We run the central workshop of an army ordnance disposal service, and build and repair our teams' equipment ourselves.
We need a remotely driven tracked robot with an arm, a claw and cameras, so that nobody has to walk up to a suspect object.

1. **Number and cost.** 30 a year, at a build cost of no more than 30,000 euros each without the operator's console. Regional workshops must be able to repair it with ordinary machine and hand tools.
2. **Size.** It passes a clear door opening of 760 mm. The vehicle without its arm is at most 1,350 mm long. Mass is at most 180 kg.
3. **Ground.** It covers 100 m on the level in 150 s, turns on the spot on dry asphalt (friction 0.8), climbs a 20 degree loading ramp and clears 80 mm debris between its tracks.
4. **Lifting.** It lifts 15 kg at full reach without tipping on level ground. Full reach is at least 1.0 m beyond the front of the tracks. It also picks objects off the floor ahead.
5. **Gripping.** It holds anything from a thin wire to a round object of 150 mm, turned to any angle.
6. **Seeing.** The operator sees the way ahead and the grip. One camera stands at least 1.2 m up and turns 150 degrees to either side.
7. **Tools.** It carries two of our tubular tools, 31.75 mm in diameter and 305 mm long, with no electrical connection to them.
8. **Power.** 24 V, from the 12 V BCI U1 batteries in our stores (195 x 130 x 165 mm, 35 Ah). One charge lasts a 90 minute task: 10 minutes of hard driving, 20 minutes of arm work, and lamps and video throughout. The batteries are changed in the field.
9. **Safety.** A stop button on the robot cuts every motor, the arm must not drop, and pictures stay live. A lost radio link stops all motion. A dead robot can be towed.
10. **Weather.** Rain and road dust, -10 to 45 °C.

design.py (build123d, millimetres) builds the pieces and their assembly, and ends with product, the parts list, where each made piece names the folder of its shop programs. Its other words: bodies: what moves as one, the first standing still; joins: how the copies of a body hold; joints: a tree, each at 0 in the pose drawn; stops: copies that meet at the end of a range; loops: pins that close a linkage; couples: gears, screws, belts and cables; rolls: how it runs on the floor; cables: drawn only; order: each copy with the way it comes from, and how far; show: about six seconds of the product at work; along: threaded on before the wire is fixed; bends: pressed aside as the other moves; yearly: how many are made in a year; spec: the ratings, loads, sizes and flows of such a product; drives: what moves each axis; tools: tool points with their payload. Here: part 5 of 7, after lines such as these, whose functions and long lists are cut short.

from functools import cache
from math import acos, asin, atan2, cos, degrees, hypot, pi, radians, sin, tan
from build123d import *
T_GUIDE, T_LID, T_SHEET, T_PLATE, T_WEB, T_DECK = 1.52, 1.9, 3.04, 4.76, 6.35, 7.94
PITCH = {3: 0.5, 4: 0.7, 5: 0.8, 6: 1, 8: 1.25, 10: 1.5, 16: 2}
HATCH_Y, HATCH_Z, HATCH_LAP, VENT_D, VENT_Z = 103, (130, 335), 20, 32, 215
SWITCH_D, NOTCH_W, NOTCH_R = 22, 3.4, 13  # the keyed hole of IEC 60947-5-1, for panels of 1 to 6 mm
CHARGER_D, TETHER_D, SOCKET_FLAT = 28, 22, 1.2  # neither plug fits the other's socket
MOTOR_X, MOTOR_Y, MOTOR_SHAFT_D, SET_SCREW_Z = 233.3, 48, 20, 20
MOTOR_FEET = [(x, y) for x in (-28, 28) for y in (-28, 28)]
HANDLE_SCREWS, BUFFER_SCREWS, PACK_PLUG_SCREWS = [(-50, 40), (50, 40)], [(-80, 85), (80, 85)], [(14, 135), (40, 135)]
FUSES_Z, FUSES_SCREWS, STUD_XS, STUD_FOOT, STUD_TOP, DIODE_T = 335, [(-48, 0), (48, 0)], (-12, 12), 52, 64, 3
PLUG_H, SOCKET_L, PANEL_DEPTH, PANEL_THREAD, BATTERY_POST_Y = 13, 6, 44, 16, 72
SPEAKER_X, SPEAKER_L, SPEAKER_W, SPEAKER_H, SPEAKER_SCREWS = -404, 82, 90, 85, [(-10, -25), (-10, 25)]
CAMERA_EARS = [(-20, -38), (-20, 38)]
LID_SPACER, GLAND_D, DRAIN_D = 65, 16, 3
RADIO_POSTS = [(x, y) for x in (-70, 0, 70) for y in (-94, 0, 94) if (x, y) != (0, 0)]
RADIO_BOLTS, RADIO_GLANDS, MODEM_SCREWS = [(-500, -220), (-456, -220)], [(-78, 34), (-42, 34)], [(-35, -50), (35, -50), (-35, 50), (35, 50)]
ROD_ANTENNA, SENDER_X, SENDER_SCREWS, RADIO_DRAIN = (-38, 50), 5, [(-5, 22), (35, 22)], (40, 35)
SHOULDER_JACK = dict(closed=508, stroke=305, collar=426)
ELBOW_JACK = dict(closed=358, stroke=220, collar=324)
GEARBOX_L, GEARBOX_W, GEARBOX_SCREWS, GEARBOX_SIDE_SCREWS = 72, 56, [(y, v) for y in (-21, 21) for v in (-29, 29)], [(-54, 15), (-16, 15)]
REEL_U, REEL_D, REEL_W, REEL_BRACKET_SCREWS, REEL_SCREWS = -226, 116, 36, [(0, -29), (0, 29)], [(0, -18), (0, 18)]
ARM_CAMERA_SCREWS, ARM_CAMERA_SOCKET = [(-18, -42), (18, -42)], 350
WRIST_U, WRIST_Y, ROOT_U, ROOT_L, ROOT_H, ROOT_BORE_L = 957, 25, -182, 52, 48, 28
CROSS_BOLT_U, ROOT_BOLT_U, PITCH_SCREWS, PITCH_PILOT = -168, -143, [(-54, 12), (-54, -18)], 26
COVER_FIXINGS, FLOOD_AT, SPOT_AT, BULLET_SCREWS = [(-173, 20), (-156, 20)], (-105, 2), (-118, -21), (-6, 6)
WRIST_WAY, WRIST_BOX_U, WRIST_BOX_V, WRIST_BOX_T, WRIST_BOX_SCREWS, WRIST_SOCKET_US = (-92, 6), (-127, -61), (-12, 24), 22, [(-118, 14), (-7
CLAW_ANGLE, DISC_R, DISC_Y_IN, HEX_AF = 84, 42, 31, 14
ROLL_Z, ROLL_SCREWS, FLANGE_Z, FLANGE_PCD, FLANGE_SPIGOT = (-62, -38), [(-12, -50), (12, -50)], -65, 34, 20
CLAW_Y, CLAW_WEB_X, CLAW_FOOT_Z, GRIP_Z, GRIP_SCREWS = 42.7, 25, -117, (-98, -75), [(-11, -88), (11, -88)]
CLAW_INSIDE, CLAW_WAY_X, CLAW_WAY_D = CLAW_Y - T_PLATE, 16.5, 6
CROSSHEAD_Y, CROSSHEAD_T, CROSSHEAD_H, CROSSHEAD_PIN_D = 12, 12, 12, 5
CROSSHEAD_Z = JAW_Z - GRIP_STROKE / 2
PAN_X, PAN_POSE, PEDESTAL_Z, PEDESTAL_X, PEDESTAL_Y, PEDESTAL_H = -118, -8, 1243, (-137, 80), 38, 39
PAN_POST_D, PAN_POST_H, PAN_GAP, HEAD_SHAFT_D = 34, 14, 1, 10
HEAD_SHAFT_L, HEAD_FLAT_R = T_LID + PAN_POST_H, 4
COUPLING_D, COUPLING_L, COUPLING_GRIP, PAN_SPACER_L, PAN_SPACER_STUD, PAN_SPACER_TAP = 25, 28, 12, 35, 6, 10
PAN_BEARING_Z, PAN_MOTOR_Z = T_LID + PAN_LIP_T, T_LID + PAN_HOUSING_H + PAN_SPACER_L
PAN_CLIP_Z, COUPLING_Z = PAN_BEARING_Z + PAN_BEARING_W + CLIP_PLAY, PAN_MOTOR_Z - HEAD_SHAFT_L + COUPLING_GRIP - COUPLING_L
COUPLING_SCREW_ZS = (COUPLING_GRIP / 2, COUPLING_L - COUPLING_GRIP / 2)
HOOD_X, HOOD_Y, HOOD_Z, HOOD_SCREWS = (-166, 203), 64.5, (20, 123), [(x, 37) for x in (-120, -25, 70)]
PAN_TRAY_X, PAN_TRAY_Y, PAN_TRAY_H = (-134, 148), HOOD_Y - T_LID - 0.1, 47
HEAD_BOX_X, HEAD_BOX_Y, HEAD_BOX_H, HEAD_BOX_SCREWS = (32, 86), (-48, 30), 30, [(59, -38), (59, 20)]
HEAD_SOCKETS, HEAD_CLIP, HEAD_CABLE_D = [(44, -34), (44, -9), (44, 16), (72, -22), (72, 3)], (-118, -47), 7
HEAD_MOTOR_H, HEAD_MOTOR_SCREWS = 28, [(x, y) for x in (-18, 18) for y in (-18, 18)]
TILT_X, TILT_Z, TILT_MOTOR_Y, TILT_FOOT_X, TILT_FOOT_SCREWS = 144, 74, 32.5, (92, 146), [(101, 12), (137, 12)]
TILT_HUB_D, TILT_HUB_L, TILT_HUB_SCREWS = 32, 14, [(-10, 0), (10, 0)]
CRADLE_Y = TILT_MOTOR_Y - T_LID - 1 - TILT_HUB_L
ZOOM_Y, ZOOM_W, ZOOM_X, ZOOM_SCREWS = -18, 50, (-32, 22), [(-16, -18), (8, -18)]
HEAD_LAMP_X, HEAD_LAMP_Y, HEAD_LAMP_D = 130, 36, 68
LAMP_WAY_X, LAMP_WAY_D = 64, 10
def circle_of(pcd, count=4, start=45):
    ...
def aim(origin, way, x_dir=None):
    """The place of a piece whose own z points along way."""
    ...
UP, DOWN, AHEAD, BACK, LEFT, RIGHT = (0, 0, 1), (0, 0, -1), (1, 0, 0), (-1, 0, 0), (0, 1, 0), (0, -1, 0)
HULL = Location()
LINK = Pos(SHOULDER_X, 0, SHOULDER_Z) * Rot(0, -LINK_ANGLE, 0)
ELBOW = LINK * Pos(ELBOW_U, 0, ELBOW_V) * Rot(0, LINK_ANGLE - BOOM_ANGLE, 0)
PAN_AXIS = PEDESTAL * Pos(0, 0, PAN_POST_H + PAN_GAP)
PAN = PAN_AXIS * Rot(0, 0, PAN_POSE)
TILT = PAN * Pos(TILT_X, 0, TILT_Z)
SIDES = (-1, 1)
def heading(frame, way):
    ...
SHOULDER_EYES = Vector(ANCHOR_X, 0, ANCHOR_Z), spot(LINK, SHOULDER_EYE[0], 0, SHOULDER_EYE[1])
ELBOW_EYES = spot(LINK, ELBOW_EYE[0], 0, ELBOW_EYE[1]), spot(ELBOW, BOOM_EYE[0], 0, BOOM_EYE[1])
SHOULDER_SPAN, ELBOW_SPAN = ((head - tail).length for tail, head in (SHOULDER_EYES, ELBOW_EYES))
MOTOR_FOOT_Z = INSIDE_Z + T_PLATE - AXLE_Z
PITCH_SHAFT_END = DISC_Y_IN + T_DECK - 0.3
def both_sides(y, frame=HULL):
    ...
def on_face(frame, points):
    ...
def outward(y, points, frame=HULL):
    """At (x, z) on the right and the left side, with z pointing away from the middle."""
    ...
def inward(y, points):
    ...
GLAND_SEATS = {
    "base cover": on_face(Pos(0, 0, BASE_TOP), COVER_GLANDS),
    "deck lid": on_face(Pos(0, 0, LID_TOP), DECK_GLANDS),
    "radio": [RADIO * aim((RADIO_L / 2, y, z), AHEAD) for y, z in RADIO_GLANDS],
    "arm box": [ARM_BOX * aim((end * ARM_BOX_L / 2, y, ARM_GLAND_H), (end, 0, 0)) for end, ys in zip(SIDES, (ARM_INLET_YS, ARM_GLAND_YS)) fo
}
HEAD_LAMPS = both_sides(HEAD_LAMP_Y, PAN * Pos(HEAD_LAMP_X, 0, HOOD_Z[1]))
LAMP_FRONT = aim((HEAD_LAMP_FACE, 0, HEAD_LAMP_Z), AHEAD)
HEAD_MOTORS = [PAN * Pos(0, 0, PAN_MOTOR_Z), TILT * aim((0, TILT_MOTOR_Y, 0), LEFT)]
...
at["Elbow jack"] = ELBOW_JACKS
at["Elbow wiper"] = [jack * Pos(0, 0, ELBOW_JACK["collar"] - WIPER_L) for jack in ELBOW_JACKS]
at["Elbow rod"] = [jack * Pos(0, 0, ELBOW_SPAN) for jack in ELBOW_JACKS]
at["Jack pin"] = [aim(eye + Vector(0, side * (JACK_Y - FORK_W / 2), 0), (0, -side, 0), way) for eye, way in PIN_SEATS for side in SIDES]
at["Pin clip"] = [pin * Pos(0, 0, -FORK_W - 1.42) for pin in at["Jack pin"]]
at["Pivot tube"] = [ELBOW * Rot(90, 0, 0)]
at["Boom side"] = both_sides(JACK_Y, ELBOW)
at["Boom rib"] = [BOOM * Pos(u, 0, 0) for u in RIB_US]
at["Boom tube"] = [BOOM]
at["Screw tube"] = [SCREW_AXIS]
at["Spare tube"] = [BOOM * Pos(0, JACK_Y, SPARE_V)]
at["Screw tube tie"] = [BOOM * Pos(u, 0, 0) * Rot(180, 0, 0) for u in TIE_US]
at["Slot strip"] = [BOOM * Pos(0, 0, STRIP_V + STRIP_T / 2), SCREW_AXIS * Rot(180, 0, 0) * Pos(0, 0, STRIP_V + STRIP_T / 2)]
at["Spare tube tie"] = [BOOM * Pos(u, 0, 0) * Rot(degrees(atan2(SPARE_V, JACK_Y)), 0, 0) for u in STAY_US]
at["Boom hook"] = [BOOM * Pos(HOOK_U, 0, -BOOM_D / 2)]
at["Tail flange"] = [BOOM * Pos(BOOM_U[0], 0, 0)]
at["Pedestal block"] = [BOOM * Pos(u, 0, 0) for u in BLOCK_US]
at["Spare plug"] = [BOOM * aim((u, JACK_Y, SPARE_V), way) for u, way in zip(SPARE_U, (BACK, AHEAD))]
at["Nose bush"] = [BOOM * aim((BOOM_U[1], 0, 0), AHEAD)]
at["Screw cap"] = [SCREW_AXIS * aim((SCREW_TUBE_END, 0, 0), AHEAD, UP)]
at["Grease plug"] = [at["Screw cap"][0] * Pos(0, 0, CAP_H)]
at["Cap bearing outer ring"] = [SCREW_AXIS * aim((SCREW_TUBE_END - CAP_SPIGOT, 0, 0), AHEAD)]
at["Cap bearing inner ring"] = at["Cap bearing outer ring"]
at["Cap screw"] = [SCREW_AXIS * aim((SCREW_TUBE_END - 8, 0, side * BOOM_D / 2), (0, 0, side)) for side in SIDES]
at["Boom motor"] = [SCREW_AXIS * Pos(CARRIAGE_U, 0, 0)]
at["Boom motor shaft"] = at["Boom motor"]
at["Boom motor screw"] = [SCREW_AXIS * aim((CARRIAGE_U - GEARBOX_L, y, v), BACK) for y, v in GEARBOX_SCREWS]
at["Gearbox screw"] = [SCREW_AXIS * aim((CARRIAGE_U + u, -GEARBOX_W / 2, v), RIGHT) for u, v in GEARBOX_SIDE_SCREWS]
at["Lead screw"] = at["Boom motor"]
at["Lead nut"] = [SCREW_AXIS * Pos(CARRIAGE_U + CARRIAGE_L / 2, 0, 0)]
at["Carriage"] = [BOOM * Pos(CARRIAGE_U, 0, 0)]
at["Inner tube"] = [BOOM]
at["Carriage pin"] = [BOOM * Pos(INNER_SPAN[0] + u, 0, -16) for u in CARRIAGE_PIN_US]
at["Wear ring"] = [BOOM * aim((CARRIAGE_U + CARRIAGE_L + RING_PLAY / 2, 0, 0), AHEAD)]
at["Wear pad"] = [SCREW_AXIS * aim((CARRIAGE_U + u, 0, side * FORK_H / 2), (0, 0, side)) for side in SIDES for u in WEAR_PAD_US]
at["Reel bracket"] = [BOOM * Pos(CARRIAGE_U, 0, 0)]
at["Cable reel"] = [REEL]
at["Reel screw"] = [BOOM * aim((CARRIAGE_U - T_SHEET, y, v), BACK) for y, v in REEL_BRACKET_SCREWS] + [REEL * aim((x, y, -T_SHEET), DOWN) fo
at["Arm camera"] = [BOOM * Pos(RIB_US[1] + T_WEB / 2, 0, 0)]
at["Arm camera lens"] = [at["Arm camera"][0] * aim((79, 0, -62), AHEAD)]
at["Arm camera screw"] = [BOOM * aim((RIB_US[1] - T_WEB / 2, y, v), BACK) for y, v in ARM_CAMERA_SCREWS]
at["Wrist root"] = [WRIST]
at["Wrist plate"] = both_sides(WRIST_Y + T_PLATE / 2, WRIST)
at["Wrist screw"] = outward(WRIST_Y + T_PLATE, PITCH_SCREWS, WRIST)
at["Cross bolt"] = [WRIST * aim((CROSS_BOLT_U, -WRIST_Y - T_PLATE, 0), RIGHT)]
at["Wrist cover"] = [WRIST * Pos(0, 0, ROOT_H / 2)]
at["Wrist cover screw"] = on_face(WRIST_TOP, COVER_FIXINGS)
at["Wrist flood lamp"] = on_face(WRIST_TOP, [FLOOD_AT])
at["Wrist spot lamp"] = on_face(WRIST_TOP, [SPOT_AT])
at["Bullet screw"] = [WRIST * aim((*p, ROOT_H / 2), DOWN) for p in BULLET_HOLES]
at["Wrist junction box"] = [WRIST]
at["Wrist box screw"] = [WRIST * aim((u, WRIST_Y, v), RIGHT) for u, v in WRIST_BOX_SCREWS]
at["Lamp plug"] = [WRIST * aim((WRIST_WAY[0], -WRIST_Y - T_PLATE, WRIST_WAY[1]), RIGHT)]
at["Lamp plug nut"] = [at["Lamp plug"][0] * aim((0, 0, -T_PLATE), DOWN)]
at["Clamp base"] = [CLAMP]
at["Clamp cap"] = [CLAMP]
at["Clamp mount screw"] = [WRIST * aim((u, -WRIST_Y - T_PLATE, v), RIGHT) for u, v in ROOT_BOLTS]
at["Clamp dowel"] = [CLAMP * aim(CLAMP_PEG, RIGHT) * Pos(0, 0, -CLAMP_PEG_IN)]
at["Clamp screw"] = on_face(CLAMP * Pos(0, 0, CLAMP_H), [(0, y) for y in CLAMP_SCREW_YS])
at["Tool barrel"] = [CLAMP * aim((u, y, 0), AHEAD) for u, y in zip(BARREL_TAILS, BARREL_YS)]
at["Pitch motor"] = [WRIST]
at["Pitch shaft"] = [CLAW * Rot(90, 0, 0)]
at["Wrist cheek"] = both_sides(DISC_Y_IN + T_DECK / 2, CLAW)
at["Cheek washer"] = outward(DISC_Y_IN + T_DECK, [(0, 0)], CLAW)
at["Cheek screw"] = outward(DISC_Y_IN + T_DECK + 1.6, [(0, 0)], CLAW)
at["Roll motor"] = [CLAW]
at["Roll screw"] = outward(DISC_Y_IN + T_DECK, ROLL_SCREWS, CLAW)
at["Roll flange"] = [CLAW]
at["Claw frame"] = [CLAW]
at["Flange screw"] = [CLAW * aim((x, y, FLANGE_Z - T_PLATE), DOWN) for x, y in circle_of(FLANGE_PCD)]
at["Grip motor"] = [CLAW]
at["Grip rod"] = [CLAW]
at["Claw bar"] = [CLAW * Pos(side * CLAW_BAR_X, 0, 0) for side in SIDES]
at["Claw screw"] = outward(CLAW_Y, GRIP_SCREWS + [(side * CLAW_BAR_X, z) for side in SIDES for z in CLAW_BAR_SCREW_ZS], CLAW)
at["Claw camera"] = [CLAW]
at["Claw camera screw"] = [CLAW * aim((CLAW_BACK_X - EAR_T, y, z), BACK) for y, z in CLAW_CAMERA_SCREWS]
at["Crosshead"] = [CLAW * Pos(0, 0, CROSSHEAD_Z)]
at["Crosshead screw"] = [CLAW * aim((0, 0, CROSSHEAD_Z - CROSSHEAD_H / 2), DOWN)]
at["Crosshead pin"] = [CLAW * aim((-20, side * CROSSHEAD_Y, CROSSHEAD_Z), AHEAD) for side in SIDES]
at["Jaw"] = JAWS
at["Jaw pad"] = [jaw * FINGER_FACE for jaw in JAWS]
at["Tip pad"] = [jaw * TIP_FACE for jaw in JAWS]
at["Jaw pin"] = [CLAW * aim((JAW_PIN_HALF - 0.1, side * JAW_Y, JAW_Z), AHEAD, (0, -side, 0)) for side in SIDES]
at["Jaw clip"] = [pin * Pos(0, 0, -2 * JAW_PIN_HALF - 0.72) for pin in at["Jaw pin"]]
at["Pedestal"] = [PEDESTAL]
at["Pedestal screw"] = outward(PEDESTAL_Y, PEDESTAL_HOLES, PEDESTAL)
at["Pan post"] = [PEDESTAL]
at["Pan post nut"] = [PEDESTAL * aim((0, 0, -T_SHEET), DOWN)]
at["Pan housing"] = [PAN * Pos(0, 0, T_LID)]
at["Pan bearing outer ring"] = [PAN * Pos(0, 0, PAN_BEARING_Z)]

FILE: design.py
at["Pan bearing inner ring"] = [PAN_AXIS * Pos(0, 0, PAN_BEARING_Z)]
at["Pan housing circlip"] = [PAN * Pos(0, 0, PAN_CLIP_Z)]
at["Pan post circlip"] = [PAN_AXIS * Pos(0, 0, PAN_CLIP_Z)]
at["Pan coupling"] = [PAN_AXIS * Pos(0, 0, COUPLING_Z)]
at["Pan set screw"] = [PAN_AXIS * aim((-HEAD_FLAT_R - 10, 0, COUPLING_Z + z), BACK) for z in COUPLING_SCREW_ZS]
at["Pan spacer"] = [HEAD_MOTORS[0] * aim((x, y, 0), DOWN) for x, y in HEAD_MOTOR_SCREWS]
at["Pan housing screw"] = [PAN * aim((x, y, 0), DOWN) for x, y in HEAD_MOTOR_SCREWS]
at["Pan tray"] = [PAN]
at["Tilt bracket"] = [PAN]
at["Head nut"] = [PAN * seat for seat in inward(PAN_TRAY_Y - T_LID, HOOD_SCREWS)] + on_face(PAN * Pos(0, 0, 2 * T_LID), TILT_FOOT_SCREWS)
at["Tilt foot screw"] = [PAN * aim((x, y, 0), DOWN) for x, y in TILT_FOOT_SCREWS]
at["Head junction box"] = [PAN * Pos(0, 0, T_LID)]
at["Head box screw"] = [PAN * aim((x, y, 0), DOWN) for x, y in HEAD_BOX_SCREWS]
at["Head clip"] = [PAN * Pos(*HEAD_CLIP, T_LID)]
at["Head clip screw"] = [PAN * aim((*HEAD_CLIP, 0), DOWN)]
at["Head clip nut"] = [PAN * Pos(*HEAD_CLIP, T_LID + 0.8)]
at["Head motor"] = HEAD_MOTORS
at["Head shaft"] = [HEAD_MOTORS[0] * Rot(0, 0, -PAN_POSE), HEAD_MOTORS[1] * Rot(0, 0, 90)]
at["Head motor screw"] = [HEAD_MOTORS[1] * aim((x, y, -T_LID), DOWN) for x, y in HEAD_MOTOR_SCREWS]
at["Tilt hub"] = [TILT * aim((0, CRADLE_Y, 0), RIGHT)]
at["Tilt set screw"] = [at["Tilt hub"][0] * aim((0, 14, -TILT_HUB_L / 2), LEFT)]
at["Camera cradle"] = [TILT]
at["Cradle screw"] = [TILT * aim((x, CRADLE_Y - T_LID, z), RIGHT) for x, z in TILT_HUB_SCREWS]
at["Zoom camera"] = [ZOOM]
at["Zoom lens"] = [ZOOM * aim((ZOOM_X[1] + 6, 0, 0), AHEAD)]
at["Zoom screw"] = [TILT * aim((x, y, -ZOOM_W / 2 - T_LID), DOWN) for x, y in ZOOM_SCREWS]
at["Camera hood"] = [PAN]
at["Hood screw"] = outward(HOOD_Y, HOOD_SCREWS, PAN)
at["Lead grommet"] = both_sides(HEAD_LAMP_Y, PAN * Pos(LAMP_WAY_X, 0, HOOD_Z[1] - T_LID / 2))
at["Head lamp"] = HEAD_LAMPS
at["Spot bezel"] = [HEAD_LAMPS[0] * LAMP_FRONT]
at["Flood bezel"] = [HEAD_LAMPS[1] * LAMP_FRONT]
at["Head lamp lens"] = [lamp * LAMP_FRONT for lamp in HEAD_LAMPS]
at["Head lamp screw"] = [lamp * aim((0, 0, -T_LID), DOWN) for lamp in HEAD_LAMPS]


# Materials, finishes and bought units

AL_SHEET, AL_BAR, AL_STRONG, STEEL, S355, C45 = "aluminium 5052-H32", "aluminium 6061-T6", "aluminium 7075-T6", "mild steel S235", "structural steel S355", "steel C45"
STAINLESS, PIN_STEEL, SPRING_STAINLESS, BRONZE, EPDM = "stainless steel 304", "stainless steel 303", "stainless spring steel 301", "phosphor bronze", "rubber EPDM"
FOAM = "foam"  # closed-cell EPDM sponge with an adhesive back
GREY, WHITE, BLACK, SILVER, RUBBER, BLACK_PLASTIC = "#c9ced3 paint", "#e4e5e0 paint", "#1b1b1d paint", "#b4bac0 paint", "black rubber", "black plastic"
ANODISED, BLACK_ANODISED, ZINC, BLACKENED = "anodised aluminium", "black anodised", "zinc steel", "blackened steel"

WHEEL = "wheel 13x5.00-6: bar-tread tyre, and tube with its valve, on a pressed steel rim"
TRACK_MOTOR = "helical-bevel gear motor 24 V 26 A, 500 W at 2520 rpm, 30:1, with spring-applied brake, latching hand release and Hall encoder"
TWIN_BEARING = "double-row ball bearing 4205, 25x52x18"
PAN_BEARING = "double-row angular contact ball bearing 3203-2RS, 17x40x17.5"
LONG_JACK = "linear actuator 24 V 7 A, 2500 N at 14 mm/s, stroke 305, acme screw, overload clutch, limit switches, potentiometer"
SHORT_JACK = "linear actuator 24 V 7 A, 2500 N at 14 mm/s, stroke 220, acme screw, overload clutch, limit switches, potentiometer"
BOOM_MOTOR = "sealed hollow-shaft gear motor 24 V 30 W, 1.2 N m at 180 rpm, with multi-turn absolute sensor"
LEAD_SCREW = "lead screw Tr16x4 with square bronze nut, ends machined"
PITCH_MOTOR = "sealed gear motor 24 V 30 W, planetary 5:1 and worm 60:1, 40 N m, through shaft, with potentiometer"
ROLL_MOTOR = "sealed hollow worm gear motor 24 V 25 W, 15 N m, with ten-way slip ring and absolute angle sensor"
GRIP_MOTOR = "short screw actuator 24 V 20 W, 2000 N, with potentiometer"

HEAD_MOTOR = "sealed worm gear motor 24 V 4 W, 3 N m, ball-bearing output, with absolute angle sensor"
DRIVE_LAMP, HEAD_LAMP = "sealed LED work lamp 24 V 18 W", "sealed LED lamp 24 V 10 W"
ARM_CAMERA, ZOOM_CAMERA = "sealed colour camera with ring light 12 V 5 W", "sealed colour zoom camera 12 V 5 W, with fixed lead"


def made(folder, material, finish, **more):
    return {"folder": folder, "material": material, "finish": finish, **more}


def unit(name, finish, grams, **more):
    return {"bought": name, "finish": finish, "grams": grams, **more}


def bright(name):
    return {"bought": name, "finish": "stainless steel"}


def tapped(d, mouths, way, depth, pitch=None):
    return [{"male": False, "d": d, "pitch": pitch or PITCH[d], "from": mouth, "to": tuple(Vector(mouth) + Vector(way) * depth)} for mouth in mouths]


def stud(d, length, pitch=None):
    return [{"male": True, "d": d, "pitch": pitch or PITCH[d], "from": (0, 0, 0), "to": (0, 0, -length)}]


GLAND_NUT = unit("gland nut M16x1.5", "grey plastic", 2, material="PA6", threads=tapped(GLAND_D, [(0, 0, 5)], DOWN, 5, 1.5))


PIECES = {
    "Hull tub": made("hull_tub", AL_SHEET, GREY),
    "Axle doubler": made("axle_doubler", AL_BAR, GREY),
    "Slipper block": made("slipper_block", AL_BAR, GREY),
    "Axle beam": made("axle_beam", AL_SHEET, GREY),
    "Pack runner": made("pack_runner", AL_BAR, GREY),
    "Motor bed": made("motor_bed", AL_SHEET, GREY),
    "Rear bulkhead": made("rear_bulkhead", AL_SHEET, GREY),
    "Front bulkhead": made("front_bulkhead", AL_SHEET, GREY),
    "Anchor lug": made("anchor_lug", AL_SHEET, GREY),
    "Nose plate": made("nose_plate", AL_SHEET, GREY),
    "Tail plate": made("tail_plate", AL_SHEET, GREY),
    "Tow lug": made("tow_lug", AL_SHEET, GREY),
    "Deck plate": made("deck_plate", AL_SHEET, GREY),
    "Bolt bar": made("bolt_bar", AL_BAR, GREY),
    "Nose frame": made("nose_frame", AL_SHEET, GREY),
    "Deck gasket": made("deck_gasket", FOAM, RUBBER),
    "Deck lid": made("deck_lid", AL_SHEET, GREY),
    "Deck screw": bright("ISO7380 M6x12"),
    "Nose gasket": made("nose_gasket", FOAM, RUBBER),
    "Nose lid": made("nose_lid", AL_SHEET, GREY),
    "Nose screw": bright("ISO7380 M6x12"),
    "Hatch gasket": made("hatch_gasket", FOAM, RUBBER),
    "Tail hatch": made("tail_hatch", AL_SHEET, GREY),
    "Hatch screw": bright("ISO7380 M5x10"),
    "Gasket spacer": unit("spacer washer 6.4 x 12 x 2", "aluminium", 0.4, material=AL_BAR),
    "Vent": unit("high-flow membrane vent M32x1.5", BLACK_PLASTIC, 16, material="PA6", threads=stud(VENT_D, 10, 1.5)),
    "Vent nut": unit("gland nut M32x1.5", "grey plastic", 5, material="PA6", threads=tapped(VENT_D, [(0, 0, 7)], DOWN, 7, 1.5)),
    "Adapter screw": bright("ISO4762 M6x16"),
    "Adapter nut": {"bought": "ISO7040 M6"},
    "Earth screw": bright("ISO7380 M5x12"),
    "Earth nut": {"bought": "ISO7040 M5"},
    "Grommet": unit("rubber grommet 32 x 27", RUBBER, 4, material=EPDM),
    "Axle housing": made("axle_housing", AL_BAR, ANODISED),
    "Housing screw": bright("ISO4762 M8x25"),
    "Axle seal": unit("radial shaft seal 32x42x7", RUBBER, 7, material="rubber NBR"),
    "Bearing outer ring": {"bought": "BEARING 6205"},
    "Bearing inner ring": {"bought": "BEARING 6205"},
    "Twin bearing outer ring": unit(TWIN_BEARING, "steel", 115),
    "Twin bearing inner ring": unit(TWIN_BEARING, "steel", 55),
    "Outer spacer": made("outer_spacer", AL_BAR, ANODISED),
    "Inner spacer": made("inner_spacer", AL_BAR, ANODISED),
    "Sprocket spacer": made("sprocket_spacer", AL_BAR, ANODISED),
    "Circlip": unit("circlip DIN 472 52x2", BLACKENED, 8, material="spring steel", flexible=True),
    "End axle": made("end_axle", C45, BLACKENED),
    "Middle axle": made("middle_axle", C45, BLACKENED),
    "Hub key": unit("parallel key DIN 6885 A 8x7x40", "steel", 17, material=C45),
    "Long key": unit("parallel key DIN 6885 B 8x7x45", "steel", 20, material=C45),
    "Short key": unit("parallel key DIN 6885 B 8x7x25", "steel", 11, material=C45),
    "Axle sprocket": unit("sprocket 08B-1, 21 teeth, bore 25 with keyway", BLACKENED, 500, material=C45),
    "Double sprocket": unit("double sprocket for two 08B-1 chains, 21 teeth, with weld-on hub 50, bore 25 with keyway", BLACKENED, 900, material=STEEL),
    "Wheel sprocket": unit("weld-on plate wheel 08B-1, 28 teeth, bore 50", BLACKENED, 440, material=STEEL),
    "End washer": made("end_washer", STEEL, ZINC),
    "Axle bolt": {"bought": "ISO4017 M8x20"},
    "Wheel hub": made("wheel_hub", AL_STRONG, WHITE),
    "Hub washer": unit("heavy washer DIN 7349 M16", ZINC, 48, material=STEEL),
    "Hub nut": {"bought": "ISO7040 M16", "finish": BLACKENED},
    "Rim": unit(WHEEL, WHITE, 1000, material="steel DC01"),
    "Tyre": unit(WHEEL, RUBBER, 1500, material="rubber NR"),
    "Valve": unit(WHEEL, RUBBER, 10, material="rubber NR"),
    "Wheel bolt": {"bought": "ISO4017 M10x16"},
    "Track belt": made("track_belt", "rubber NR", RUBBER),
    "Cleat": made("cleat", "rubber NR", RUBBER),
    "Track guide": made("track_guide", SPRING_STAINLESS, "stainless steel"),
    "Rivet": unit("flat round head rivet DIN 674 5x10", "stainless steel", 2.6, material=STAINLESS, set=True),
    "Belt lacing": unit("hinged belt fastener for 5 mm belt, 124 wide", "stainless steel", 34, material=STAINLESS),
    "Lacing rivet": unit("flat round head rivet DIN 674 5x10", "stainless steel", 2.6, material=STAINLESS, set=True),
    "Lacing pin": unit("hinge pin 4.8 for belt fasteners, with crimped washers", "stainless steel", 18, material=STAINLESS, set=True),
    "Track motor": unit(TRACK_MOTOR, BLACK, 5500, threads=tapped(8, [(x, y, MOTOR_FOOT_Z) for x, y in MOTOR_FEET], UP, 20)),
    "Track motor shaft": unit(TRACK_MOTOR, "steel", 500),
    "Motor sprocket": unit("sprocket 08B-1, 14 teeth, bore 20 with keyway", BLACKENED, 250, material=C45, threads=tapped(6, [(20, 0, SET_SCREW_Z)], BACK, 10)),
    "Sprocket set screw": {"bought": "ISO4026 M6x10"},
    "Motor washer": unit("large washer ISO 7093 M8", "stainless steel", 6),
    "Motor bolt": {"bought": "ISO4017 M8x25"},
    "Tension bolt": {"bought": "ISO4017 M8x35"},
    "Tension nut": {"bought": "ISO4032 M8"},
    "Motor chain": unit("roller chain 08B-1, 58 links", BLACKENED, 510),
    "Axle chain": unit("roller chain 08B-1, 84 links", BLACKENED, 740),
    "Slipper post": made("slipper_post", AL_BAR, ANODISED),
    "Slipper dowel": {"bought": "ISO2338 6x20"},
    "Chain slipper": made("chain_slipper", "acetal (POM)", "white plastic"),
    "Slipper cover": made("slipper_cover", AL_SHEET, GREY),
    "Slipper cap": made("slipper_cap", AL_BAR, BLACK_ANODISED),
    "Slipper bolt": {"bought": "ISO4017 M10x55"},
    "Battery tray": made("battery_tray", AL_SHEET, "aluminium"),
    "Tray nut": {"bought": "CLINCH M6"},
    "Battery": unit("sealed lead-acid battery 12 V 35 Ah, BCI U1", "dark grey plastic", 10600),
    "Battery bar": made("battery_bar", AL_SHEET, "aluminium"),
    "Battery rod": {"bought": "ROD M6x180"},
    "Battery spacer": unit("nylon spacer tube 16 x 6.4 x 160", "white plastic", 30, material="PA6"),
    "Battery nut": {"bought": "ISO7040 M6"},
    "Terminal fuse": unit("battery post clamp with cover and fuse 32 V 125 A", "red plastic", 70),
    "Terminal boot": unit("rubber terminal boot", RUBBER, 5, material=EPDM),
    "Pack handle": unit("bow handle 100 x 25", "stainless steel", 50, threads=tapped(4, [(y, 0, 0) for y, z in HANDLE_SCREWS], UP, 8)),
    "Pack buffer": unit("rubber buffer 20 x 30 with M4 insert", RUBBER, 14, material="rubber NR", threads=tapped(4, [(0, 0, 0)], UP, 8)),
    "Pack plug": unit("two-pole battery connector 120 A, both halves", "grey plastic", 140, threads=tapped(4, [(-y, 0, 0) for y, z in PACK_PLUG_SCREWS], UP, 8)),
    "Pack screw": bright("ISO7380 M4x8"),
    "Electronics tray": made("electronics_tray", AL_SHEET, "aluminium"),
    "Tray screw": bright("ISO4762 M5x12"),
    "Track controller": unit("two-channel motor controller 24 V 2 x 60 A with encoder inputs", "blue paint", 450),
    "Contactor": unit("sealed contactor 24 V 150 A with coil diode", BLACK_PLASTIC, 380, threads=[{"male": True, "d": 8, "pitch": PITCH[8], "from": (x, 0, STUD_FOOT), "to": (x, 0, STUD_TOP)} for x in STUD_XS]),
    "Bypass diode": unit("power diode 100 V 100 A with stud tabs", BLACK_PLASTIC, 35),
    "Stud nut": {"bought": "ISO4032 M8"},
    "Safety relay": unit("safety relay 24 V 6 A, three contacts, monitored start", "yellow plastic", 110),
    "Fuse block": unit("six-way blade fuse block 32 V, two feeds and a negative bar", BLACK_PLASTIC, 130),
    "Fuse block screw": bright("ISO4762 M4x8"),
    "Converter": unit("DC converter 24 V to 12 V 10 A", "aluminium", 180),
    "Module screw": bright("ISO4762 M4x8"),
    "Board standoff": {"bought": "STANDOFF M3x12"},
    "Driver board": made("driver_board", "FR4", "green"),
    "Board screw": bright("ISO7380 M3x6"),
    "Switch guard": made("switch_guard", AL_SHEET, GREY),
    "Stop button": unit("emergency stop button 22 mm, latching, two break contacts, 24 V 3 A", "red plastic", 60, threads=stud(SWITCH_D, PANEL_THREAD, 1)),
    "Key switch": unit("key switch 22 mm, off-on-start, 24 V 10 A", "chrome", 70, threads=stud(SWITCH_D, PANEL_THREAD, 1)),
    "Charging socket": unit("keyed bulkhead socket 28 mm, 2 shrouded poles, 24 V 15 A, for walls to 8 mm", BLACK_PLASTIC, 45, threads=stud(CHARGER_D, PANEL_THREAD, 1)),
    "Tether socket": unit("keyed bulkhead socket 22 mm, 10 poles, 12 V 3 A, for walls to 8 mm", BLACK_PLASTIC, 30, threads=stud(TETHER_D, PANEL_THREAD, 1)),
    "Panel nut": unit("panel nut M22x1", "nickel", 7, threads=tapped(SWITCH_D, [(0, 0, 5)], DOWN, 5, 1)),
    "Charging socket nut": unit("panel nut M28x1", "nickel", 12, threads=tapped(CHARGER_D, [(0, 0, 5)], DOWN, 5, 1)),
    "Base dowel": {"bought": "ISO2338 8x16"},
    "Base plate": made("base_plate", AL_SHEET, GREY),
    "Base cheek": made("base_cheek", AL_SHEET, GREY),
    "Low web": made("low_web", AL_SHEET, GREY),
    "Well side": made("well_side", AL_SHEET, GREY),
    "Well frame": made("well_frame", AL_SHEET, GREY),
    "Rear web": made("rear_web", AL_SHEET, GREY),
    "Base bolt": bright("ISO4762 M10x30"),
    "Well gasket": made("well_gasket", FOAM, RUBBER),
    "Base cover": made("base_cover", AL_SHEET, GREY),
    "Well screw": bright("ISO7380 M5x10"),
    "Cover nut": {"bought": "CLINCH M5"},
    "Cover screw": bright("ISO7380 M5x16"),
    "Camera stand": made("camera_stand", AL_SHEET, BLACK),
    "Stand washer": {"bought": "NYLON M5"},
    "Stand screw": bright("ISO7380 M5x16"),
    "Stand nut": {"bought": "ISO7040 M5"},
    "Speaker": unit("intercom: loudspeaker, microphone and amplifier 12 V 10 W", BLACK, 450, threads=tapped(5, [(x, y, 0) for x, y in SPEAKER_SCREWS], UP, 10) + tapped(4, [(x, y, SPEAKER_H) for x, y in CAMERA_EARS], DOWN, 8)),
    "Speaker screw": bright("ISO7380 M5x12"),
    "Drive camera": unit("sealed wide-angle colour camera 12 V 2 W", BLACK, 250),
    "Camera screw": {"bought": "ISO4762 M4x10"},
    "Radio shelf": made("radio_shelf", AL_SHEET, GREY),
    "Lamp shelf": made("lamp_shelf", AL_SHEET, GREY),
    "Shelf screw": bright("ISO7380 M6x12"),
    "Drive lamp": unit(DRIVE_LAMP, WHITE, 350),
    "Drive lamp lens": unit(DRIVE_LAMP, "chrome", 90),
    "Lamp bolt": {"bought": "ISO4017 M8x20"},
    "Whip": unit("whip antenna on a spring foot", BLACKENED, 140, threads=stud(8, 16)),
    "Shelf nut": {"bought": "ISO7040 M8"},
    "Rail": made("rail", S355, BLACK),
    "Rail post": made("rail_post", S355, BLACK),
    "Front stub": made("front_stub", S355, BLACK),
    "Rear stub": made("rear_stub", S355, BLACK),
    "Rail foot": made("rail_foot", S355, BLACK),
    "Rail plug": unit("ribbed tube plug 19", BLACK_PLASTIC, 2, material="TPE"),
    "Post plug": unit("ribbed tube plug 25 x 19", BLACK_PLASTIC, 3, material="TPE"),
    "Post screw": bright("ISO4762 M6x16"),
    "Post nut": {"bought": "ISO7040 M6"},
    "Rail screw": bright("ISO4762 M6x12"),
    "Radio box": made("radio_box", AL_SHEET, WHITE),
    "Radio gasket": made("radio_gasket", FOAM, RUBBER),
    "Radio lid": made("radio_lid", AL_SHEET, WHITE),
    "Arm box": made("arm_box", AL_SHEET, GREY),
    "Arm box gasket": made("arm_box_gasket", FOAM, RUBBER),
    "Arm box lid": made("arm_box_lid", AL_SHEET, GREY),
    "Lid spacer": unit("hex spacer M5x65, female", "aluminium", 9, threads=tapped(5, [(0, 0, 0)], UP, 14) + tapped(5, [(0, 0, LID_SPACER)], DOWN, 14)),
    "Lid washer": {"bought": "NYLON M5"},
    "Box lid screw": bright("ISO7380 M5x12"),
    "Radio post screw": bright("ISO7380 M5x12"),
    "Arm box screw": bright("ISO7380 M5x16"),
    "Radio bolt": bright("ISO7380 M6x16"),
    "Radio nut": {"bought": "ISO7040 M6"},
    "Modem": unit("radio modem with four-way video switch, RS-485, 12 V 12 W", "aluminium", 380, threads=tapped(4, [(x, y, 0) for x, y in MODEM_SCREWS], UP, 8)),
    "Sender pad": made("sender_pad", EPDM, RUBBER),
    "Video sender": unit("sealed video transmitter 12 V 10 W", WHITE, 190, threads=tapped(4, [(x - SENDER_X, 0, 0) for x, z in SENDER_SCREWS], UP, 8)),
    "Modem screw": bright("ISO7380 M4x8"),
    "Antenna seal": unit("sealing washer 10 x 16 x 1", RUBBER, 0.2, material=EPDM),
    "Rod antenna": unit("rod antenna with knuckle, UHF", BLACK_PLASTIC, 60, threads=stud(10, 10)),
    "Stub antenna": unit("stub antenna with knuckle, 2.4 GHz", "white plastic", 25, threads=stud(10, 10)),
    "Antenna nut": {"bought": "ISO4035 M10"},
    "Gland": unit("cable gland M16x1.5", "grey plastic", 7, material="PA6", threads=stud(GLAND_D, 10, 1.5)),
    "Gland nut": GLAND_NUT,
    "Front member": made("front_member", S355, BLACK),
    "Rear member": made("rear_member", STEEL, BLACK),
    "Foot gusset": made("foot_gusset", S355, BLACK),
    "Middle gusset": made("middle_gusset", S355, BLACK),
    "Head gusset": made("head_gusset", S355, BLACK),
    "Foot boss": made("foot_boss", S355, BLACK),
    "Head boss": made("head_boss", S355, BLACK),
    "Cross tube": made("cross_tube", S355, BLACK),
    "Top tube": made("top_tube", S355, BLACK),
    "Shoulder lug": made("shoulder_lug", S355, BLACK),
    "Elbow lug": made("elbow_lug", S355, BLACK),
    "Box strap": made("box_strap", S355, BLACK),
    "Pivot bush": made("pivot_bush", BRONZE, "bronze"),
    "Shoulder pin": made("shoulder_pin", PIN_STEEL, "stainless steel"),
    "Keeper": made("keeper", STAINLESS, "stainless steel"),
    "Keeper screw": bright("ISO4762 M6x12"),
    "Elbow pin": made("elbow_pin", PIN_STEEL, "stainless steel"),
    "Elbow set screw": {"bought": "ISO4026 M6x8"},
    "Cable clip": unit("rubber-lined P clip 12", BLACK, 9),
    "Clip bolt": {"bought": "ISO4017 M8x16"},
    "Clip nut": {"bought": "ISO7040 M8"},
    "Elbow plug": unit("keyed plug and socket, 19 poles, 24 V 7 A", "aluminium", 70),
    "Plug screw": bright("ISO7380 M3x6"),
    "Shoulder jack": unit(LONG_JACK, SILVER, 2500),
    "Shoulder wiper": unit(LONG_JACK, BLACK_PLASTIC, 15),
    "Shoulder rod": unit(LONG_JACK, "stainless steel", 600),
    "Jack boot": unit("rubber gaiter with skirt for a 36 mm tube", RUBBER, 70, material=EPDM),
    "Elbow jack": unit(SHORT_JACK, SILVER, 2200),
    "Elbow wiper": unit(SHORT_JACK, BLACK_PLASTIC, 15),
    "Elbow rod": unit(SHORT_JACK, "stainless steel", 450),
    "Jack pin": made("jack_pin", PIN_STEEL, "stainless steel"),
    "Pin clip": {"bought": "DIN6799 10"},
    "Pivot tube": made("pivot_tube", S355, BLACK),
    "Boom side": made("boom_side", S355, BLACK),
    "Boom rib": made("boom_rib", S355, BLACK),
    "Boom tube": made("boom_tube", S355, BLACK),
    "Screw tube": made("screw_tube", S355, BLACK),
    "Spare tube": made("spare_tube", STEEL, BLACK),
    "Screw tube tie": made("screw_tube_tie", S355, BLACK),
    "Slot strip": unit("rubber strip 33 x 3", RUBBER, 40, material=EPDM),
    "Spare tube tie": made("spare_tube_tie", S355, BLACK),
    "Boom hook": made("boom_hook", S355, BLACK),
    "Tail flange": made("tail_flange", S355, BLACK),
    "Pedestal block": made("pedestal_block", STEEL, BLACK),
    "Spare plug": unit("ribbed tube plug 35", BLACK_PLASTIC, 6, material="TPE"),
    "Nose bush": made("nose_bush", BRONZE, "bronze"),
    "Screw cap": made("screw_cap", AL_BAR, ANODISED),
    "Grease plug": {"bought": "ISO7380 M8x10", "finish": BLACKENED},
    "Cap bearing outer ring": {"bought": "BEARING 6001"},
    "Cap bearing inner ring": {"bought": "BEARING 6001"},
    "Cap screw": {"bought": "ISO7380 M4x10"},
    "Boom motor": unit(BOOM_MOTOR, SILVER, 750, threads=tapped(4, [(u, -GEARBOX_W / 2, v) for u, v in GEARBOX_SIDE_SCREWS], LEFT, 9)),
    "Boom motor shaft": unit(BOOM_MOTOR, "steel", 90),
    "Boom motor screw": bright("ISO4762 M5x80"),
    "Gearbox screw": {"bought": "ISO7380 M4x8"},
    "Lead screw": unit(LEAD_SCREW, "steel", 850),
    "Lead nut": unit(LEAD_SCREW, "bronze", 80),
    "Carriage": made("carriage", AL_BAR, ANODISED),
    "Wear ring": made("wear_ring", "acetal (POM)", "white plastic"),
    "Wear pad": made("wear_pad", "acetal (POM)", "white plastic"),
    "Inner tube": made("inner_tube", AL_STRONG, BLACK_ANODISED),
    "Carriage pin": unit("grooved pin ISO 8740 5x32", "stainless steel", 5),
    "Reel bracket": made("reel_bracket", STEEL, BLACK),
    "Cable reel": unit("spring cable reel with slip ring, 16 cores 24 V 3 A, 0.5 m", "brass", 520, threads=tapped(5, [(x, y, 0) for x, y in REEL_SCREWS], UP, 10)),
    "Reel screw": bright("ISO7380 M5x10"),
    "Arm camera": unit(ARM_CAMERA, BLACK, 380, threads=tapped(6, [(0, y, v) for y, v in ARM_CAMERA_SCREWS], AHEAD, 12)),
    "Arm camera lens": unit(ARM_CAMERA, "chrome", 20),
    "Arm camera screw": bright("ISO4762 M6x16"),
    "Wrist root": made("wrist_root", AL_BAR, BLACK_ANODISED),
    "Wrist plate": made("wrist_plate", AL_BAR, BLACK_ANODISED),
    "Wrist screw": {"bought": "ISO7380 M5x12"},
    "Cross bolt": {"bought": "ISO4762 M6x70"},
    "Wrist cover": made("wrist_cover", AL_SHEET, BLACK_ANODISED),
    "Wrist cover screw": {"bought": "ISO7380 M4x10"},
    "Wrist flood lamp": unit("sealed LED bullet lamp 24 V 3 W", WHITE, 90, threads=tapped(4, [(x, 0, 0) for x in BULLET_SCREWS], UP, 6)),
    "Wrist spot lamp": unit("sealed LED pencil lamp 24 V 2 W", "aluminium", 30, threads=tapped(4, [(x, 0, 0) for x in BULLET_SCREWS], UP, 6)),
    "Bullet screw": {"bought": "ISO7380 M4x8"},
    "Wrist junction box": unit("sealed junction box with three M12 sockets", BLACK_PLASTIC, 60, threads=tapped(4, [(u, WRIST_Y + T_PLATE, v) for u, v in WRIST_BOX_SCREWS], LEFT, 8)),
    "Wrist box screw": {"bought": "ISO7380 M4x12"},
    "Lamp plug": unit("angled panel plug M16x1.5, two poles", "nickel", 28, threads=stud(GLAND_D, 10, 1.5)),
    "Lamp plug nut": GLAND_NUT,
    "Clamp base": made("clamp_base", AL_BAR, BLACK_ANODISED),
    "Clamp cap": made("clamp_cap", AL_BAR, BLACK_ANODISED),
    "Clamp mount screw": {"bought": "ISO4762 M6x70"},
    "Clamp dowel": {"bought": "ISO2338 6x20"},
    "Clamp screw": {"bought": "ISO4762 M5x35"},
    "Tool barrel": made("tool_barrel", AL_BAR, ANODISED),
    "Pitch motor": unit(PITCH_MOTOR, BLACK, 1000, threads=[t for side in SIDES for t in tapped(5, [(u, side * WRIST_Y, v) for u, v in PITCH_SCREWS], (0, -side, 0), 10)]),
    "Pitch shaft": unit(PITCH_MOTOR, "steel", 250, threads=[t for side in SIDES for t in tapped(6, [(0, 0, side * PITCH_SHAFT_END)], (0, 0, -side), 14)]),
    "Wrist cheek": made("wrist_cheek", AL_BAR, BLACK_ANODISED),
    "Cheek washer": unit("large washer ISO 7093 M6", "stainless steel", 3),
    "Cheek screw": {"bought": "ISO7380 M6x12"},
    "Roll motor": unit(ROLL_MOTOR, BLACK, 380, threads=[t for side in SIDES for t in tapped(5, [(x, side * DISC_Y_IN, z) for x, z in ROLL_SCREWS], (0, -side, 0), 8)]),
    "Roll screw": {"bought": "ISO7380 M5x14"},
    "Roll flange": unit(ROLL_MOTOR, "steel", 150, threads=tapped(4, [(x, y, FLANGE_Z) for x, y in circle_of(FLANGE_PCD)], UP, 9)),
    "Claw frame": made("claw_frame", AL_SHEET, BLACK_ANODISED),
    "Flange screw": {"bought": "ISO7380 M4x12"},
    "Grip motor": unit(GRIP_MOTOR, BLACK, 340, threads=[t for side in SIDES for t in tapped(4, [(x, side * (CLAW_INSIDE - 0.1), z) for x, z in GRIP_SCREWS], (0, -side, 0), 9)]),
    "Grip rod": unit(GRIP_MOTOR, "stainless steel", 25, threads=tapped(5, [(0, 0, CROSSHEAD_Z + CROSSHEAD_H / 2)], UP, 10)),
    "Claw bar": made("claw_bar", AL_BAR, BLACK_ANODISED),
    "Claw screw": {"bought": "ISO7380 M4x12"},
    "Claw camera": unit("sealed miniature wide-angle colour camera with ring light 12 V 2 W", BLACK, 35),
    "Claw camera screw": {"bought": "ISO7380 M4x12"},
    "Crosshead": made("crosshead", AL_BAR, ANODISED),
    "Crosshead screw": bright("ISO7380 M5x20"),
    "Crosshead pin": unit("centre-grooved pin ISO 8742 5x40, hardened", "steel", 6),
    "Jaw": made("jaw", AL_STRONG, WHITE),
    "Jaw pad": made("jaw_pad", "rubber NBR", "light grey rubber"),
    "Tip pad": made("tip_pad", "rubber NBR", "light grey rubber"),
    "Jaw pin": unit("clevis pin 6 x 67 with groove", "stainless steel", 16),
    "Jaw clip": {"bought": "DIN6799 4"},
    "Pedestal": made("pedestal", AL_SHEET, BLACK),
    "Pedestal screw": bright("ISO7380 M8x16"),
    "Pan post": made("pan_post", "brass C360", "brass"),
    "Pan post nut": {"bought": "ISO4035 M16", "finish": "brass"},
    "Pan housing": made("pan_housing", AL_BAR, ANODISED),
    "Pan bearing outer ring": unit(PAN_BEARING, "steel", 66),
    "Pan bearing inner ring": unit(PAN_BEARING, "steel", 30),
    "Pan housing circlip": unit("circlip DIN 472 40x1.75", BLACKENED, 5, material="spring steel", flexible=True),
    "Pan post circlip": unit("circlip DIN 471 17x1", BLACKENED, 1, material="spring steel", flexible=True),
    "Pan coupling": unit("Oldham coupling 25 x 28 with acetal disc, bores 10, 4.5 N m, 9 N m peak", "aluminium", 30, threads=tapped(5, [(-COUPLING_D / 2, 0, z) for z in COUPLING_SCREW_ZS], AHEAD, (COUPLING_D - HEAD_SHAFT_D) / 2)),
    "Pan set screw": {"bought": "ISO4026 M5x10"},
    "Pan spacer": unit("hex spacer M4x35, male and female", "stainless steel", 11, threads=stud(4, PAN_SPACER_STUD) + tapped(4, [(0, 0, PAN_SPACER_L)], DOWN, PAN_SPACER_TAP)),
    "Pan housing screw": bright("ISO7380 M4x35"),
    "Pan tray": made("pan_tray", AL_SHEET, GREY),
    "Tilt bracket": made("tilt_bracket", AL_SHEET, GREY),
    "Head nut": {"bought": "CLINCH M4"},
    "Tilt foot screw": bright("ISO7380 M4x8"),
    "Head junction box": unit("sealed junction box with an inlet and five M12 sockets", BLACK_PLASTIC, 110, threads=tapped(4, [(x, y, 0) for x, y in HEAD_BOX_SCREWS], UP, 8)),
    "Head box screw": bright("ISO7380 M4x8"),
    "Head clip": unit("P clip 7", BLACK_PLASTIC, 1, material="PA6"),
    "Head clip screw": bright("ISO7380 M4x10"),
    "Head clip nut": {"bought": "ISO10511 M4"},
    "Head motor": unit(HEAD_MOTOR, "aluminium", 300, threads=tapped(4, [(x, y, 0) for x, y in HEAD_MOTOR_SCREWS], UP, 8)),
    "Head shaft": unit(HEAD_MOTOR, "steel", 50),
    "Head motor screw": bright("ISO7380 M4x8"),
    "Tilt hub": made("tilt_hub", AL_BAR, ANODISED),
    "Tilt set screw": {"bought": "ISO4026 M5x10"},
    "Camera cradle": made("camera_cradle", AL_SHEET, GREY),
    "Cradle screw": bright("ISO7380 M4x10"),
    "Zoom camera": unit(ZOOM_CAMERA, "dark grey paint", 330, threads=tapped(6, [(x, y - ZOOM_Y, -ZOOM_W / 2) for x, y in ZOOM_SCREWS], UP, 10)),
    "Zoom lens": unit(ZOOM_CAMERA, BLACK_PLASTIC, 20),
    "Zoom screw": bright("ISO7380 M6x10"),
    "Camera hood": made("camera_hood", AL_SHEET, GREY),
    "Hood screw": bright("ISO7380 M4x8"),
    "Lead grommet": unit("rubber grommet 10 x 5", RUBBER, 1, material=EPDM),
    "Head lamp": unit(HEAD_LAMP, BLACK, 230, threads=tapped(6, [(0, 0, 0)], UP, 10)),
    "Spot bezel": unit(HEAD_LAMP, "chrome", 30),
    "Flood bezel": unit(HEAD_LAMP, "copper", 30),
    "Head lamp lens": unit(HEAD_LAMP, "white plastic", 15),
    "Head lamp screw": bright("ISO7380 M6x10"),
}

def every(*pieces):
    """The names of all copies of these pieces."""
    return [f"{piece}-{k + 1}" for piece in pieces for k in range(len(at[piece]))]


def some(piece, *numbers):
    return [f"{piece}-{k}" for k in numbers]


def share(k, among, *pieces):
    """The k-th of so many equal shares of the copies of each piece."""
    return [name for piece in pieces for name in every(piece)[k * len(at[piece]) // among:(k + 1) * len(at[piece]) // among]]


def of_radio(*pieces):
    """The copies at the posts of the radio box."""
    return [name for piece in pieces for name in every(piece)[:len(RADIO_POSTS)]]


def of_arm_box(*pieces):
    return [name for piece in pieces for name in every(piece)[len(RADIO_POSTS):]]


def glands_of(place, piece):
    owners = [owner for owner, seats in GLAND_SEATS.items() for seat in seats]
    return [name for name, owner in zip(every(piece), owners) if owner == place]


def spacers_of(lid):
    owners = [owner for owner, screw in LID_SCREWS.items() for place in at[screw]]
    return [name for name, owner in zip(every("Gasket spacer"), owners) if owner == lid]


def place_of(name):
    piece, number = name.rsplit("-", 1)
    return at[piece][int(number) - 1]


def joined(how, firsts, seconds):
    """Joins each of the first copies to the one of the second whose share it is."""
    return [[name, seconds[k * len(seconds) // len(firsts)], how] for k, name in enumerate(firsts)]


def welded(*pairs):
    return [join for first, second in pairs for join in joined("weld", every(first), every(second))]


def put(names, way=UP, travel=60, frame=HULL):
    return [{"put": names, "from": heading(frame, way), "travel": travel}]


def steered(names, *moves, frame=HULL):
    return [{"put": names, "path": [heading(frame, move) for move in moves]}]


def fit(names, travel=30, way=UP, via=()):
    """Each copy comes along its own axis, and before that by the moves of via; those that come from one side share a step."""
    steps = {}
    for name in names:
        steps.setdefault(tuple(round(v, 6) + 0 for v in heading(place_of(name), way)), []).append(name)
    return [{"put": batch, "path": [Vector(side) * travel, *via]} for side, batch in steps.items()]


def group(name, steps):
    return [{"group": name, "steps": steps}]


def first(*names):
    return [{"put": list(names)}]


def hinge(name, on, moves, point, axis, span=None, **more):
    return {"name": name, "type": "hinge", "on": on, "moves": moves, "at": point, "axis": axis, **({"range": span} if span else {}), **more}


def slide(name, on, moves, point, axis, span, **more):
    return {"name": name, "type": "slide", "on": on, "moves": moves, "at": point, "axis": axis, "range": span, **more}


def jack_travel(jack, span):
    return [jack["closed"] - span, jack["closed"] + jack["stroke"] - span]


def joint_travel(pivot, eyes, jack):
    """The angles through which a jack's stroke turns its joint."""
    a, b = ((eye - pivot).length for eye in eyes)
    opening = lambda length: degrees(acos((a * a + b * b - length * length) / (2 * a * b)))
    return [opening(length) - opening((eyes[1] - eyes[0]).length) for length in (jack["closed"], jack["closed"] + jack["stroke"])]


# What moves as one

WHEELS = [f"{side} {place} wheel" for side in ("right", "left") for place in ("front", "middle", "rear")]
AXLE_PARTS = [some("End axle", 1), some("Middle axle", 1), some("End axle", 2), some("End axle", 3), some("Middle axle", 2), some("End axle", 4)]
KEYS = [some("Short key", 1), some("Long key", 1), some("Short key", 2), some("Short key", 3), some("Long key", 2), some("Short key", 4)]
SPROCKETS = [some("Axle sprocket", 1), ["Double sprocket-1", "Wheel sprocket-1"], some("Axle sprocket", 2), some("Axle sprocket", 3), ["Double sprocket-2", "Wheel sprocket-2"], some("Axle sprocket", 4)]
LINK_WELDMENT = ("Front member", "Rear member", "Foot gusset", "Middle gusset", "Head gusset", "Foot boss", "Head boss", "Cross tube", "Top tube", "Shoulder lug", "Elbow lug", "Box strap")
BOOM_WELDMENT = ("Pivot tube", "Boom side", "Boom rib", "Boom tube", "Screw tube", "Spare tube", "Screw tube tie", "Spare tube tie", "Boom hook", "Tail flange", "Pedestal block")

BODIES = {
    "hull": ["Hull tub-1"],
    **{name: AXLE_PARTS[k] + KEYS[k] + SPROCKETS[k] + share(k, 6, "Bearing inner ring", "Twin bearing inner ring", "Inner spacer", "Sprocket spacer", "Hub key", "End washer", "Axle bolt", "Wheel hub", "Hub washer", "Hub nut", "Rim", "Tyre", "Valve", "Wheel bolt") for k, name in enumerate(WHEELS)},
    **{name: share(k, 2, "Track motor shaft", "Motor sprocket", "Sprocket set screw") for k, name in enumerate(("right motor", "left motor"))},
    "shoulder jacks": every("Shoulder jack", "Shoulder wiper") + share(0, 4, "Jack pin", "Pin clip"),
    "shoulder rods": every("Shoulder rod") + share(1, 4, "Jack pin", "Pin clip"),
    "lower link": every(*LINK_WELDMENT, "Elbow pin", "Elbow set screw", "Cable clip", "Clip bolt", "Clip nut", "Elbow plug", "Plug screw", "Arm box", "Arm box gasket", "Arm box lid", "Arm box screw", "Stub antenna")
    + some("Pivot bush", 1, 2) + of_arm_box("Lid spacer", "Lid washer", "Box lid screw") + every("Board standoff")[4:] + every("Board screw")[4:] + some("Driver board", 2, 3)
    + glands_of("arm box", "Gland") + glands_of("arm box", "Gland nut") + share(1, 2, "Antenna seal", "Antenna nut", "Earth screw", "Earth nut"),
    "elbow jacks": every("Elbow jack", "Elbow wiper") + share(2, 4, "Jack pin", "Pin clip"),
    "elbow rods": every("Elbow rod") + share(3, 4, "Jack pin", "Pin clip"),
    "boom": every(*BOOM_WELDMENT, "Slot strip", "Spare plug", "Nose bush", "Screw cap", "Grease plug", "Cap bearing outer ring", "Cap screw", "Boom motor", "Boom motor screw", "Gearbox screw", "Reel bracket", "Cable reel", "Reel screw", "Arm camera", "Arm camera lens", "Arm camera screw",
                  "Pedestal", "Pedestal screw", "Pan post", "Pan post nut", "Pan bearing inner ring", "Pan post circlip", "Pan coupling", "Pan set screw") + some("Pivot bush", 3, 4) + ["Head shaft-1"],
    "lead screw": every("Lead screw", "Boom motor shaft", "Cap bearing inner ring"),
    "extender": every("Inner tube", "Carriage", "Carriage pin", "Wear ring", "Wear pad", "Lead nut", "Wrist root", "Wrist plate", "Wrist screw", "Cross bolt", "Wrist cover", "Wrist cover screw", "Wrist flood lamp", "Wrist spot lamp", "Bullet screw",
                      "Clamp base", "Clamp cap", "Clamp mount screw", "Clamp dowel", "Clamp screw", "Tool barrel", "Pitch motor", "Wrist junction box", "Wrist box screw", "Lamp plug", "Lamp plug nut"),
    "wrist": every("Pitch shaft", "Wrist cheek", "Cheek washer", "Cheek screw", "Roll motor", "Roll screw"),
    "claw": every("Roll flange", "Claw frame", "Flange screw", "Grip motor", "Claw bar", "Claw screw", "Claw camera", "Claw camera screw", "Jaw pin", "Jaw clip"),
    "crosshead": every("Grip rod", "Crosshead", "Crosshead screw", "Crosshead pin"),
    "right jaw": ["Jaw-1", "Jaw pad-1", "Tip pad-1"],
    "left jaw": ["Jaw-2", "Jaw pad-2", "Tip pad-2"],
    "camera head": every("Pan tray", "Tilt bracket", "Head nut", "Tilt foot screw", "Head motor", "Head motor screw", "Camera hood", "Lead grommet", "Hood screw", "Head lamp", "Spot bezel", "Flood bezel", "Head lamp lens", "Head lamp screw",
                         "Head junction box", "Head box screw", "Head clip", "Head clip screw", "Head clip nut", "Pan housing", "Pan bearing outer ring", "Pan housing circlip", "Pan spacer", "Pan housing screw"),
    "zoom camera": every("Tilt hub", "Tilt set screw", "Camera cradle", "Cradle screw", "Zoom camera", "Zoom lens", "Zoom screw") + ["Head shaft-2"],
}

JOINS = [
    # Every screw in a tapped hole is set with medium threadlocker, and housings, slipper covers, motor washers, rail feet, the camera stand,
    # the arm base and all screws through an outside wall are bedded on sealant.
    # Neither is listed as a join, since both come apart with hand tools
    # TIG welds of the hull and the arm base, continuous where they keep water out
    *welded(*[(piece, "Hull tub") for piece in ("Axle doubler", "Slipper block", "Axle beam", "Motor bed", "Rear bulkhead", "Front bulkhead", "Anchor lug", "Nose plate", "Tail plate", "Deck plate", "Nose frame")], ("Anchor lug", "Front bulkhead"), ("Bolt bar", "Deck plate")),
    *welded(*[(wall, "Deck plate") for wall in ("Tail plate", "Rear bulkhead", "Front bulkhead", "Nose frame")], ("Nose plate", "Nose frame")),
    *welded(("Axle doubler", "Axle beam"), ("Axle beam", "Rear bulkhead"), ("Axle beam", "Front bulkhead"), ("Pack runner", "Rear bulkhead"), ("Pack runner", "Tail plate"), ("Tow lug", "Tail plate"), ("Switch guard", "Tail plate")),
    *welded(("Base cheek", "Base plate"), ("Low web", "Base plate"), ("Well side", "Base plate"), ("Rear web", "Base plate"), ("Base cheek", "Rear web")),
    *[[wall, web, "weld"] for wall in every("Well side", "Base cheek") for web in every("Low web")], *welded(("Low web", "Well frame"), ("Well side", "Well frame")),
    # MIG welds of the plate wheels, the rails, the lower link and the boom
    *welded(("Wheel sprocket", "Double sprocket"), ("Front stub", "Rail"), ("Rear stub", "Rail"), ("Front stub", "Rail post")),
    *joined("weld", every("Rail post", "Rear stub"), every("Rail foot")),
    *welded(*[(gusset, member) for gusset in ("Foot gusset", "Middle gusset", "Head gusset") for member in ("Front member", "Rear member")], ("Foot gusset", "Foot boss"), ("Head gusset", "Head boss"), ("Shoulder lug", "Cross tube"), ("Elbow lug", "Cross tube")),
    *joined("weld", some("Middle gusset", 1, 3), ["Cross tube-1"]), *joined("weld", some("Head gusset", 1, 3), ["Top tube-1"]),
    *[[strap, member, "weld"] for strap in every("Box strap") for member in every("Rear member")],
    *welded(("Boom side", "Pivot tube"), ("Boom rib", "Boom tube"), ("Screw tube tie", "Boom tube"), ("Screw tube tie", "Screw tube"), ("Spare tube tie", "Boom tube"), ("Spare tube tie", "Spare tube"), ("Boom hook", "Boom tube"),
            ("Tail flange", "Boom tube"), ("Tail flange", "Screw tube"), ("Pedestal block", "Boom tube")),
    *[[rib, side, "weld"] for rib in every("Boom rib") for side in every("Boom side")], ["Boom side-1", "Screw tube-1", "weld"],
    # Bonded rubber, and the nose bush in retaining compound
    *joined("glue", every("Cleat"), every("Track belt")), *joined("glue", every("Jaw pad"), every("Jaw")), *joined("glue", every("Tip pad"), every("Jaw")), ["Nose bush-1", "Boom tube-1", "glue"], *joined("glue", every("Jack boot"), ["Deck lid-1"]),
    *joined("glue", every("Deck gasket", "Nose gasket", "Hatch gasket", "Well gasket", "Radio gasket", "Arm box gasket"), every("Deck lid", "Nose lid", "Tail hatch", "Base cover", "Radio lid", "Arm box lid")),
    *[join for lid in LID_SCREWS for join in joined("glue", spacers_of(lid), every(lid))], *[[strip, tube, "glue"] for strip in every("Slot strip") for tube in every("Boom tube", "Screw tube")],
    # The rivets of the tracks draw the belt together with its guides and its lacing
    *joined("stake", every("Rivet"), every("Track guide")), *joined("stake", every("Rivet"), every("Track belt")),

    *joined("stake", every("Lacing rivet"), every("Belt lacing")), *joined("stake", every("Lacing rivet"), every("Track belt")),
    # Press fits. Clinch nuts and standoffs are pressed in until the sheet flows into their undercut
    *joined("press", every("Bearing outer ring"), every("Axle housing")), *joined("press", every("Axle seal"), every("Axle housing")), *joined("press", every("Bearing inner ring"), sum(AXLE_PARTS, [])),
    *joined("press", every("Twin bearing outer ring"), every("Axle housing")), *joined("press", every("Twin bearing inner ring"), sum(AXLE_PARTS, [])),
    *joined("press", every("Base dowel"), ["Deck plate-1"]), *joined("press", every("Terminal boot"), some("Battery", 1, 2, 2)),
    *joined("press", every("Pivot bush"), ["Foot boss-1", "Foot boss-2", "Pivot tube-1", "Pivot tube-1"]), ["Cap bearing outer ring-1", "Screw cap-1", "press"], ["Cap bearing inner ring-1", "Lead screw-1", "press"],
    ["Pan bearing outer ring-1", "Pan housing-1", "press"], ["Pan bearing inner ring-1", "Pan post-1", "press"],
    *joined("press", every("Tray nut"), ["Battery tray-1"]), *joined("press", every("Cover nut"), ["Base cover-1"]), *joined("press", every("Head nut"), ["Pan tray-1"] * 3 + ["Tilt bracket-1"]),
    *joined("press", every("Board standoff"), ["Electronics tray-1", "Arm box-1", "Arm box-1"]),
    *joined("press", every("Shoulder wiper", "Elbow wiper"), every("Shoulder jack", "Elbow jack")),
    *joined("press", every("Rail plug"), every("Rail")), *joined("press", every("Post plug"), every("Rail post")), *joined("press", every("Spare plug"), every("Spare tube")),
    *joined("press", every("Slipper dowel"), every("Slipper post")), ["Clamp dowel-1", "Clamp base-1", "press"], *joined("press", every("Wear pad"), ["Carriage-1"]),
    *joined("press", every("Carriage pin"), ["Inner tube-1"]), *joined("press", every("Crosshead pin"), ["Crosshead-1"]),
    *joined("snap", every("Circlip"), every("Axle housing")), *joined("snap", every("Grommet"), every("Rear bulkhead", "Front bulkhead", "Front bulkhead")), *joined("snap", every("Lead grommet"), ["Camera hood-1"]),
    ["Pan housing circlip-1", "Pan housing-1", "snap"], ["Pan post circlip-1", "Pan post-1", "snap"],
    *joined("clamp", every("Tool barrel"), ["Clamp cap-1"]), ["Terminal fuse-1", "Battery-1", "clamp"],
]

SHOULDER_RANGE, ELBOW_RANGE = joint_travel(LINK.position, SHOULDER_EYES, SHOULDER_JACK), joint_travel(ELBOW.position, ELBOW_EYES, ELBOW_JACK)
SHOULDER_STROKE, ELBOW_STROKE = jack_travel(SHOULDER_JACK, SHOULDER_SPAN), jack_travel(ELBOW_JACK, ELBOW_SPAN)
BOOM_RAISED = {"elbow jack": 85}  # the elbow opens before the shoulder goes right down, or the boom meets the nose
